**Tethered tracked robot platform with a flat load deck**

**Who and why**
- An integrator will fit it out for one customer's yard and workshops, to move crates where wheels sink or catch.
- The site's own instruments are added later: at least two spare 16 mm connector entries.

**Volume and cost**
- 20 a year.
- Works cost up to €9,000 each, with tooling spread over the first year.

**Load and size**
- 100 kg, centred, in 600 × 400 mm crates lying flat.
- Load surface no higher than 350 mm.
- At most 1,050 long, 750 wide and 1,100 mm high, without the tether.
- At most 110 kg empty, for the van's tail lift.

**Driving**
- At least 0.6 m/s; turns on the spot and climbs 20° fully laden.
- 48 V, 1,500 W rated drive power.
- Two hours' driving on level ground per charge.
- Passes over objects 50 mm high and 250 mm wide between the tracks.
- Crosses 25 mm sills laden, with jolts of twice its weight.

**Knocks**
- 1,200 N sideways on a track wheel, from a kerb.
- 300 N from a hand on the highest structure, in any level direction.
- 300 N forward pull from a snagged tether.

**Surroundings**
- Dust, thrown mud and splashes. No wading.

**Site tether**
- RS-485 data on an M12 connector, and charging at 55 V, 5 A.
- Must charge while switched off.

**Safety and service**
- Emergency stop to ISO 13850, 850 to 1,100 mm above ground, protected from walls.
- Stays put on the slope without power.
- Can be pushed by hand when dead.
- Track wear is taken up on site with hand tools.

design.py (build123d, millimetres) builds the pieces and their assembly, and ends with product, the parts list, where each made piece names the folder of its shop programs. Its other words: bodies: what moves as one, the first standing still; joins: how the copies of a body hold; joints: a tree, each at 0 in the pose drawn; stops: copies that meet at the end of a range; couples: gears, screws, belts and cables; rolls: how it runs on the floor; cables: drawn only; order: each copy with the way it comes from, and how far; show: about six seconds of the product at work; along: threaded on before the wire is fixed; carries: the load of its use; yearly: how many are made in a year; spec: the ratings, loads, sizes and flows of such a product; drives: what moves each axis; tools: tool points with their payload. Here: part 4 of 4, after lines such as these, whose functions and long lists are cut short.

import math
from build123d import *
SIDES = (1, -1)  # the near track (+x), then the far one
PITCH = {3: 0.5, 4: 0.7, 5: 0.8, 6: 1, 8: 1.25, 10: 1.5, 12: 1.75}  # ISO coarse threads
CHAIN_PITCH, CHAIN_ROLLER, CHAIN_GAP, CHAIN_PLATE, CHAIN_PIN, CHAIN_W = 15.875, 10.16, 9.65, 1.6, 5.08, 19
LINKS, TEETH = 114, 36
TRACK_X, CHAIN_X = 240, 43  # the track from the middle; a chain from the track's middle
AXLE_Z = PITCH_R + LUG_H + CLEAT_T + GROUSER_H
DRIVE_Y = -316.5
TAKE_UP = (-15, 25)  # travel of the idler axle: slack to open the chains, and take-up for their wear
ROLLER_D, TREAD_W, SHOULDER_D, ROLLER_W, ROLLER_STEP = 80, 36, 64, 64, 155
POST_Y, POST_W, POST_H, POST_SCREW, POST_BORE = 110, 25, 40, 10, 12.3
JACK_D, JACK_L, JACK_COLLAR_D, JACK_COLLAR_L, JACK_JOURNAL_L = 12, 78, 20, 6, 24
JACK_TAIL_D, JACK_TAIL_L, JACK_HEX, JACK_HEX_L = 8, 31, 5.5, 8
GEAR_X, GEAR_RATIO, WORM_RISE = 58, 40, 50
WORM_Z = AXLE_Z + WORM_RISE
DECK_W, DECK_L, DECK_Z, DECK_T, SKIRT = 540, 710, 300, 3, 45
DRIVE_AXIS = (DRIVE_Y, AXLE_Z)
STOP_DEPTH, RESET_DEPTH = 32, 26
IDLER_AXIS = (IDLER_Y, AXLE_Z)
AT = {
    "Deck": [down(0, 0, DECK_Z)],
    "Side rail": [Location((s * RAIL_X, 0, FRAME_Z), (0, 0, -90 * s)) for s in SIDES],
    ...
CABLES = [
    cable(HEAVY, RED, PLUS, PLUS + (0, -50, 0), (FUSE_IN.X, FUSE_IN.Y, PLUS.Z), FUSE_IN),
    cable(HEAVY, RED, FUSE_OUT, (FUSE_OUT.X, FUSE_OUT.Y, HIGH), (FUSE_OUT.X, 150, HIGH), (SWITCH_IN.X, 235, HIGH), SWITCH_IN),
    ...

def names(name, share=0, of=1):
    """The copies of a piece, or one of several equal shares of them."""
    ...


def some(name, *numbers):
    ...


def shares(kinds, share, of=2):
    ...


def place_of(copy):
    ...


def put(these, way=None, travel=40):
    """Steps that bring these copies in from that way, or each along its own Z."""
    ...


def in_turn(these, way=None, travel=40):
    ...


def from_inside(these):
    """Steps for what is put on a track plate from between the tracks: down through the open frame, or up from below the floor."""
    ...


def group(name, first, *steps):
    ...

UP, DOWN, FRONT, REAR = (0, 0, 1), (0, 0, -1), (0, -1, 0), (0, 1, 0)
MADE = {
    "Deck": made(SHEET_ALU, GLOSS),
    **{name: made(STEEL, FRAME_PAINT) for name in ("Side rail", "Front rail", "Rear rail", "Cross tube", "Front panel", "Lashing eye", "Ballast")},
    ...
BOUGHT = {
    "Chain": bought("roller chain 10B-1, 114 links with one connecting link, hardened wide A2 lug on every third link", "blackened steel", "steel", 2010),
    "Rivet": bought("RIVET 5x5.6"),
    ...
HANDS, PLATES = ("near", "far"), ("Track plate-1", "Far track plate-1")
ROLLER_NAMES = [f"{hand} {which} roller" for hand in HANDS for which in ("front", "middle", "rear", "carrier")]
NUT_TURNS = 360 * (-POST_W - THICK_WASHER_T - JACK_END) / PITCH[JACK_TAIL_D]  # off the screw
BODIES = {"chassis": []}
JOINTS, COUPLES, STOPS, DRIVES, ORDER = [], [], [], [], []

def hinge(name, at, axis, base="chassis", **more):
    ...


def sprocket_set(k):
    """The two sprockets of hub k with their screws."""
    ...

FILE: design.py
for k, (side, hand) in enumerate(zip(SIDES, HANDS)):
    n, x = k + 1, side * TRACK_X
    BODIES[f"{hand} sprocket"] = shares(("Drive shaft", "Drive hub", "Worm wheel", "Clutch nut", "Shaft key", "Drive bearing inner", "Shaft screw"), k) + [f"End washer-{n}"] + sprocket_set(k)
    BODIES[f"{hand} rotor"] = shares(("Motor rotor", "Worm", "Motor key", "Brake key", "Brake disc"), k)
    BODIES[f"{hand} tension screw"] = [f"Tension screw-{n}"]
    BODIES[f"{hand} slide"] = shares(("Idler axle", "Idler spacer", "Idler collar", "Idler sleeve", "Idler bearing inner", "Idler screw", "Fork arm", "Fork bar"), k)
    BODIES[f"{hand} slide"].append(f"End washer-{n + 2}")
    BODIES[f"{hand} lock nut"] = [f"Tension nut-{n}"]
    BODIES[f"{hand} idler"] = shares(("Idler hub", "Idler bearing outer"), k) + sprocket_set(k + 2)
    JOINTS += [
        hinge(f"{hand} sprocket", (x, *DRIVE_AXIS), (-1, 0, 0)),
        hinge(f"{hand} rotor", (side * GEAR_X, DRIVE_Y, WORM_Z), REAR),
        # The idler's end screw is slackened too, and the slide goes past 0 only as the chains wear longer
        hinge(f"{hand} tension screw", (x, POST_Y, AXLE_Z), FRONT, range=[360 * end / PITCH[JACK_D] for end in TAKE_UP], after={f"{hand} lock nut": 360},
              holds_by=[f"Tension nut-{n}", f"Tension washer-{n}"]),
        {"name": f"{hand} lock nut", "type": "screw", "on": f"{hand} tension screw", "moves": f"{hand} lock nut", "at": [x, POST_Y, AXLE_Z], "axis": list(FRONT),
         "pitch": PITCH[JACK_TAIL_D], "range": [0, NUT_TURNS], "comes_out": True, "holds_by": [f"Tension nut-{n}", f"Tension washer-{n}"]},
        {"name": f"{hand} slide", "type": "slide", "on": "chassis", "moves": f"{hand} slide", "at": [x, *IDLER_AXIS], "axis": list(REAR), "range": list(TAKE_UP)},
        hinge(f"{hand} idler", (x, *IDLER_AXIS), (-1, 0, 0), f"{hand} slide"),
    ]
    COUPLES += [
        {"follows": f"{hand} rotor", "drive": f"{hand} sprocket", "ratio": GEAR_RATIO, "between": [f"Worm-{n}", f"Worm wheel-{n}"], "unit": True},
        *({"follows": f"{hand} idler", "drive": f"{hand} sprocket", "between": [f"Drive sprocket-{j}", f"Idler sprocket-{j}"], "belt": f"Chain-{j}"}
          for j in (2 * k + 1, 2 * k + 2)),
        {"follows": f"{hand} slide", "drive": f"{hand} tension screw", "ratio": PITCH[JACK_D] / 360, "between": [f"Fork bar-{n}", f"Tension screw-{n}"]},
    ]
    STOPS += [{"joint": f"{hand} slide", "at": end, "between": [f"Idler axle-{n}", PLATES[k]]} for end in TAKE_UP]
    # 2.4 N m (5.8 peak) through 40:1 at 65 %
    DRIVES.append({"joint": f"{hand} sprocket", "by": [f"Motor-{n}", f"Motor rotor-{n}"], "rated": 62, "peak": 150, "speed": 450, "brake": True})
for k, name in enumerate(ROLLER_NAMES):
    BODIES[name] = shares(("Roller", "Roller bearing outer"), k, len(ROLLER_NAMES))
    JOINTS.append(hinge(name, AT["Roller"][k].position, (-1, 0, 0)))


def joined(kind, firsts, seconds):
    """Each of the first copies with its share's copy of the second."""
    return [[a, seconds[k * len(seconds) // len(firsts)], kind] for k, a in enumerate(firsts)]


def nearest(copy, others):
    return min(others, key=lambda other: (place_of(other).position - place_of(copy).position).length)


RAILS = names("Side rail") + names("Front rail") + names("Rear rail")
# Screws in tapped holes are set with medium thread locker; the drive shafts' end screws take 20 N m, the idlers' and the rollers' 30, the stub axles' 40.
JOINS = [
    # MAG fillet welds
    *[[rail_, other, "weld"] for rail_ in names("Side rail") for other in RAILS[2:] + names("Cross tube")],
    ["Front bulkhead-1", "Cross tube-1", "weld"], ["Rear bulkhead-1", "Rear rail-1", "weld"], ["Front panel-1", "Front rail-1", "weld"],
    *joined("weld", names("Lashing eye"), names("Side rail")),
    *joined("weld", names("Mast post"), some("Mast side", 1, 2)), *joined("weld", names("Mast post"), some("Mast side", 3, 4)),
    *[[cross, end, "weld"] for cross in some("Mast cross", 1, 2) for end in some("Mast side", 1, 2) + names("Mast shelf")],
    *[[cross, end, "weld"] for cross in ("Mast cross-3", "Box beam-1") for end in some("Mast side", 3, 4)],
    *joined("weld", names("Mast foot"), some("Mast side", 1, 2)), *joined("weld", names("Fork arm"), names("Fork bar")),
    # solid rivets, upset on the chains' lugs
    *joined("stake", names("Rivet"), names("Cleat")), *[[rivet, nearest(rivet, names("Chain")), "stake"] for rivet in names("Rivet")],
    # nuts and standoffs set in sheet and tube
    *[[nut, nearest(nut, RAILS[:2] if k < 4 else RAILS[2:]) if k < 10 else "Box beam-1", "crimp"] for k, nut in enumerate(names("Rivet nut"))],
    *joined("press", names("Floor nut") + names("Floor standoff"), ["Floor-1"]), *joined("press", names("Box nut"), ["Mast box-1"]),
    *joined("press", names("Board standoff"), ["Box lid-1", "Electronics plate-1"]), *joined("press", names("Plate nut"), ["Electronics plate-1"]),
    *joined("press", names("Shield nut"), ["Front bulkhead-1"]),
    # self-adhesive foam
    *joined("glue", names("Battery pad"), ["Floor-1"]), *joined("glue", names("Front deck seal"), PLATES), *joined("glue", names("Rear deck seal"), PLATES),
    # bearings
    *joined("press", names("Roller bearing outer"), names("Roller")), *joined("press", names("Idler bearing outer"), names("Idler hub")),
    *joined("press", some("Drive bearing inner", 1, 3), names("Drive shaft")), *joined("snap", names("Circlip"), names("Bearing block")),
    # electrics
    *joined("clamp", names("End clamp"), ["Terminal rail-1", "Relay rail-1"]), *joined("press", names("Battery plug"), ["Battery-1"]),
    ["Charge plug-1", "Charge socket-1", "press"],  # its sprung contacts hold it, and it pulls out by hand
    *joined("tie", names("Post tie"), ["Mast post-1"]), ["Tether tie-1", "Tether plug-1", "tie"],
]


def bearing(wheel, number):
    return [f"{wheel} bearing inner-{number}", f"{wheel} bearing outer-{number}"]


ORDER += [
    group("chassis", ["Front rail-1"], put(["Side rail-1"], (1, 0, 0)), put(["Side rail-2"], (-1, 0, 0)), put(["Rear rail-1"], REAR), put(names("Cross tube"), DOWN),
          put(["Front bulkhead-1", "Rear bulkhead-1", "Front panel-1"] + names("Lashing eye"), DOWN), put(names("Rivet nut")[:10] + names("Shield nut"), travel=20)),
    {"put": ["@chassis"]},
    group("floor", ["Floor-1"], put(names("Floor nut"), travel=10), put(names("Floor standoff"), DOWN, 20), put(names("Battery stop")), put(names("Strap screw")[4:])),
    *put(["@floor"], DOWN, 60),
]
for k, (side, hand) in enumerate(zip(SIDES, HANDS)):
    out, n = (side, 0, 0), k + 1
    ORDER += [group(f"{hand} plate", [PLATES[k]], put([f"Idler axle-{n}"], (-side, 0, 0), 160)),
              {"put": [f"@{hand} plate"], "path": [[5 * side, 0, 0], [0, 0, -36], [150 * side, 0, 0]]},
              *put(names("Frame washer", k, 2)), *put(names("Frame bolt", k, 2)), *put(names("Flange washer", k, 2), travel=20), *put(names("Frame nut", k, 2), travel=20),
              *put(names("Floor screw", k, 2)), *put([f"Bearing block-{n}"], (-side, 0, 0), 60), *put([f"Circlip-{2 * k + 1}"]), *put(names("Stub axle", k, 2)),
              *put([f"Cross bar-{n}"])]
    ORDER += from_inside(names("Axle washer", k, 2) + names("Axle screw", k, 2) + names("Post screw")[4 * k:4 * k + 2])

for k, (side, hand) in enumerate(zip(SIDES, HANDS)):
    out, back, n = (side, 0, 0), (-side, 0, 0), k + 1
    ORDER += [
        group(f"{hand} motor", [f"Motor-{n}", f"Motor rotor-{n}"], put([f"Motor key-{n}"], (1, 0, 0))),
        group(f"{hand} drive", [f"Gearbox-{n}", f"Worm-{n}", f"Worm wheel-{n}", f"Clutch nut-{n}"], put([f"@{hand} motor"], REAR, 50),
              put(names("Motor screw", k, 2), travel=140), put([f"Brake plate-{n}"]), put(names("Brake plate screw", k, 2)), put([f"Brake key-{n}"], (1, 0, 0), 15),
              put([f"Brake-{n}", f"Brake disc-{n}"]), put(names("Brake screw", k, 2)), put([f"Brake cover-{n}"]), put(names("Cover screw", k, 2), travel=15)),
        {"put": [f"@{hand} drive"], "path": [[-5.5 * side, 0, 0], [0, -150, 0], [0, 0, -10], [0, -140, 0]]},
        group(f"{hand} shaft", [f"Drive shaft-{n}"], put(bearing("Drive", 2 * k + 1), out, 150), put(names("Shaft key", k, 2), (0, side, 0), 15)),
        *put([f"@{hand} shaft"], out, 200), *put([f"Circlip-{2 * k + 2}"], travel=150),
        *put(names("Block screw", k, 2), travel=100),  # drawn up only once the shaft turns freely
    ]
    for hub, first in ((f"Drive hub-{n}", k), (f"Idler hub-{n}", k + 2)):
        ORDER.append(group(hub.lower(), [hub], put(sprocket_set(first)[:2]), put(sprocket_set(first)[2:])))
    ORDER += [*put([f"@drive hub-{n}"], out, 150), *put(bearing("Drive", 2 * k + 2)), *put([f"End washer-{n}"]), *put([f"Shaft screw-{n}"])]
    collars = names("Rail collar", k, 2) + names("Carrier collar", k, 2)
    ORDER += [*put([f"Chain rail-{2 * k + 1}"], out, 100), *put(collars[::2], out, 100)]
    for r in range(4 * k + 1, 4 * k + 5):
        ORDER += [group(f"roller {r}", [f"Roller-{r}"], put(bearing("Roller", 2 * r - 1)), put([f"Roller spacer-{r}"], out, 70), put(bearing("Roller", 2 * r))),
                  *put([f"@roller {r}"], out, 90)]
    ORDER += [
        *put(collars[1::2]), *put([f"Chain rail-{2 * k + 2}"]), *put(names("Roller washer", k, 2)), *put(names("Roller screw", k, 2)),
        group(f"{hand} fork", [f"Fork bar-{n}"], put([f"Fork arm-{2 * k + 1}"], back), put([f"Fork arm-{2 * k + 2}"], out)),
        group(f"{hand} tensioner", [f"Tension post-{n}"], put([f"Tension screw-{n}"], travel=60), put([f"Tension washer-{n}"]), put([f"Tension nut-{n}"]),
              put([f"@{hand} fork"], REAR)),
        group(f"{hand} idler", [f"@idler hub-{n}"], put(bearing("Idler", 2 * k + 1)), put([f"Idler spacer-{n}"], out, 100), put(bearing("Idler", 2 * k + 2)),
              put([f"Idler sleeve-{n}"], back), put([f"Idler collar-{n}"], out), put([f"@{hand} tensioner"], FRONT, 130)),
        *put([f"@{hand} idler"], out, 150), *from_inside(names("Post screw")[4 * k + 2:4 * k + 4]),
        group(f"{hand} side", [f"Side member-{n}"], put([f"Bearing cap-{n}"]), put(names("Cap screw", k, 2))),
        *put([f"@{hand} side"], out), *put([f"Side block-{n}"]), *put(names("Side block screw", k, 2) + names("Post screw")[8 + 2 * k:10 + 2 * k]),
        *put([f"End washer-{n + 2}"]), *put([f"Idler screw-{n}"]),
    ]
ORDER += [
    {"put": names("Chain"), "in_place": "wound"}, *put(names("Cleat"), travel=12), *put(names("Rivet"), travel=15),
    *({"put": [f"{name}-{n}"], "path": [[0, aside, 0], [0, 0, 220]]} for name in ("Motor seal", "Motor shield") for n, aside in ((2, 125), (1, 25))),
    {"put": names("Shield screw"), "path": [[0, 125, 0], [0, 0, 220]]},
    {"put": ["Ballast-1"], "path": [[0, 0, 12], [0, 115, 0], [0, 0, 250]]}, *put(names("Ballast screw")),
    *put(names("Grommet"), travel=15), *put(["Isolator-1"], travel=60), *put(["Socket-4", "Charge socket-1"]), *put(["Panel nut-8"], travel=20),
    *put(names("Panel screw") + names("Isolator screw")), *put(names("Panel lock nut")[:2], travel=20),
    {"put": names("Panel lock nut")[2:], "path": [[0, -60, 0], [0, 0, 150]]},
    group("terminals", ["Terminal rail-1"], in_turn(["End clamp-2", "Terminal block-1", "Terminal block-2", "Fuse terminal-2", "Fuse terminal-1", "End clamp-1"], REAR, 105)),
    group("relay", ["Relay rail-1"], in_turn(["End clamp-4", "Safety relay-1", "End clamp-3"], (-1, 0, 0), 70)),
    group("electronics", ["Electronics plate-1"], put(names("Plate nut"), travel=10), put(names("Board standoff", 1, 2), DOWN, 20),
          put(["Driver-1", "Fuse holder-1", "Contactor-1", "Converter-1", "Power board-1"]), put(["@terminals"], UP), put(["@relay"], UP),
          put(names("Unit screw") + names("Board screw", 1, 2))),
    *put(["@electronics"], UP, 240), *put(names("Plate screw")),
    group("mast", ["Mast cross-1"], put(["Mast shelf-1"], REAR), put(["Mast cross-2"], REAR), put(["Mast side-1"], (1, 0, 0)), put(["Mast side-2"], (-1, 0, 0)),
          put(names("Mast foot"), DOWN), put(names("Mast post"), UP), put(some("Mast side", 3, 4), UP), put(["Mast cross-3", "Box beam-1"], UP),
          put(names("Rivet nut")[10:], travel=20)),
    *put(["@mast"], REAR, 220), *put(names("Foot screw")), *put(names("Foot nut"), travel=20),
    *put(names("Battery pad"), UP, 240), *put(["Battery-1"], UP, 240), *put(names("Battery strap"), UP, 240), *put(names("Strap screw")[:4]),
    {"put": names("Battery plug"), "path": [[0, 0, 15], [0, 30, 0], [0, 0, 100]]},
    group("lid", ["Box lid-1"], put(names("Board standoff", 0, 2), REAR, 20), put(["Control board-1"]), put(names("Board screw", 0, 2))),
    group("box", ["Mast box-1"], put(names("Box nut"), travel=80), put(["Stop button-1", "Reset button-1"]),
          [{"put": ["Stop button nut-1", "Panel nut-7"], "path": [[0, 0, -STOP_DEPTH], [0, 80, 0]]}], put(some("Socket", 1, 2, 3) + names("Blanking plug")), put(names("Panel nut")[:6], travel=80),
          put(names("Box pillar"), travel=80), put(names("Bracket"), FRONT), put(names("Box screw")), put(["@lid"], REAR), put(names("Lid screw"))),
    *put(["@box"], DOWN, 100), *put(names("Hanger screw")),
    *put(some("Signal plug", 1, 2) + some("Power plug", 1, 2), travel=20), *put(names("Signal plug")[2:] + some("Power plug", 3, 4) + ["Charge plug-1"], travel=20),
    *put(["Charge diode-1"], UP),
    *put(names("Coupling") + names("Ferrule") + ["Tether grip-1", "Tether plug-1"], FRONT), {"put": names("Post tie") + ["Tether tie-1"], "in_place": "tied"},
    *put(names("Eye bolt") + names("Front deck seal") + names("Rear deck seal")), *put(["Deck-1"], UP, 60), *put(names("Deck screw")),
]


def driven(near, far):
    """The turning joints after each track has run so many millimetres toward the mast end."""
    move = {}
    for hand, run in zip(HANDS, (near, far)):
        move[f"{hand} sprocket"] = round(360 * run / (TEETH * CHAIN_PITCH))
        move.update({name: round(math.degrees(2 * run / ROLLER_D)) for name in ROLLER_NAMES if name.startswith(hand)})
    return move


RUN = 900

product = {
    "name": "Tracked robot platform",
    "yearly": 20,
    "pieces": {**{name: {"folder": name.lower().replace(" ", "_"), **piece} for name, piece in MADE.items()}, **BOUGHT},
    "bodies": BODIES,
    "joins": JOINS,
    "joints": JOINTS,
    "couples": COUPLES,
    "stops": STOPS,
    "drives": DRIVES,
    "rolls": {"along": list(REAR), "wheels": []},
    "tools": [{"on": "Deck-1", "at": [0, 0, DECK_Z], "payload_kg": 100}],
    "carries": [{"on": ["Deck-1"], "newtons": 1000}],
    "cables": CABLES,
    "order": ORDER,
    "show": [{"move": {"roll": RUN, **driven(RUN, RUN)}, "seconds": 2}, {"move": {"roll": 0, **driven(0, 0)}, "seconds": 2},
             {"move": driven(RUN / 2, -RUN / 2), "seconds": 1}, {"move": driven(0, 0), "seconds": 1}],
    "spec": {"grams": 100000, "volts": 48, "watts": 1500,
             "loads": [{"on": "Mast side-3", "newtons": 300, "way": [-1, 0, 0]}, {"on": "Box beam-1", "newtons": 300, "way": list(REAR)},  # a hand on the mast
                       {"on": "Eye bolt-1", "newtons": 300, "way": list(FRONT)},  # a snagged tether
                       {"on": "Idler hub-1", "newtons": 1200, "way": [1, 0, 0]},  # a kerb in a laden turn
                       {"on": "Roller-2", "newtons": 1960, "way": list(UP)}]},  # fully laden over a sill, at twice its weight
}
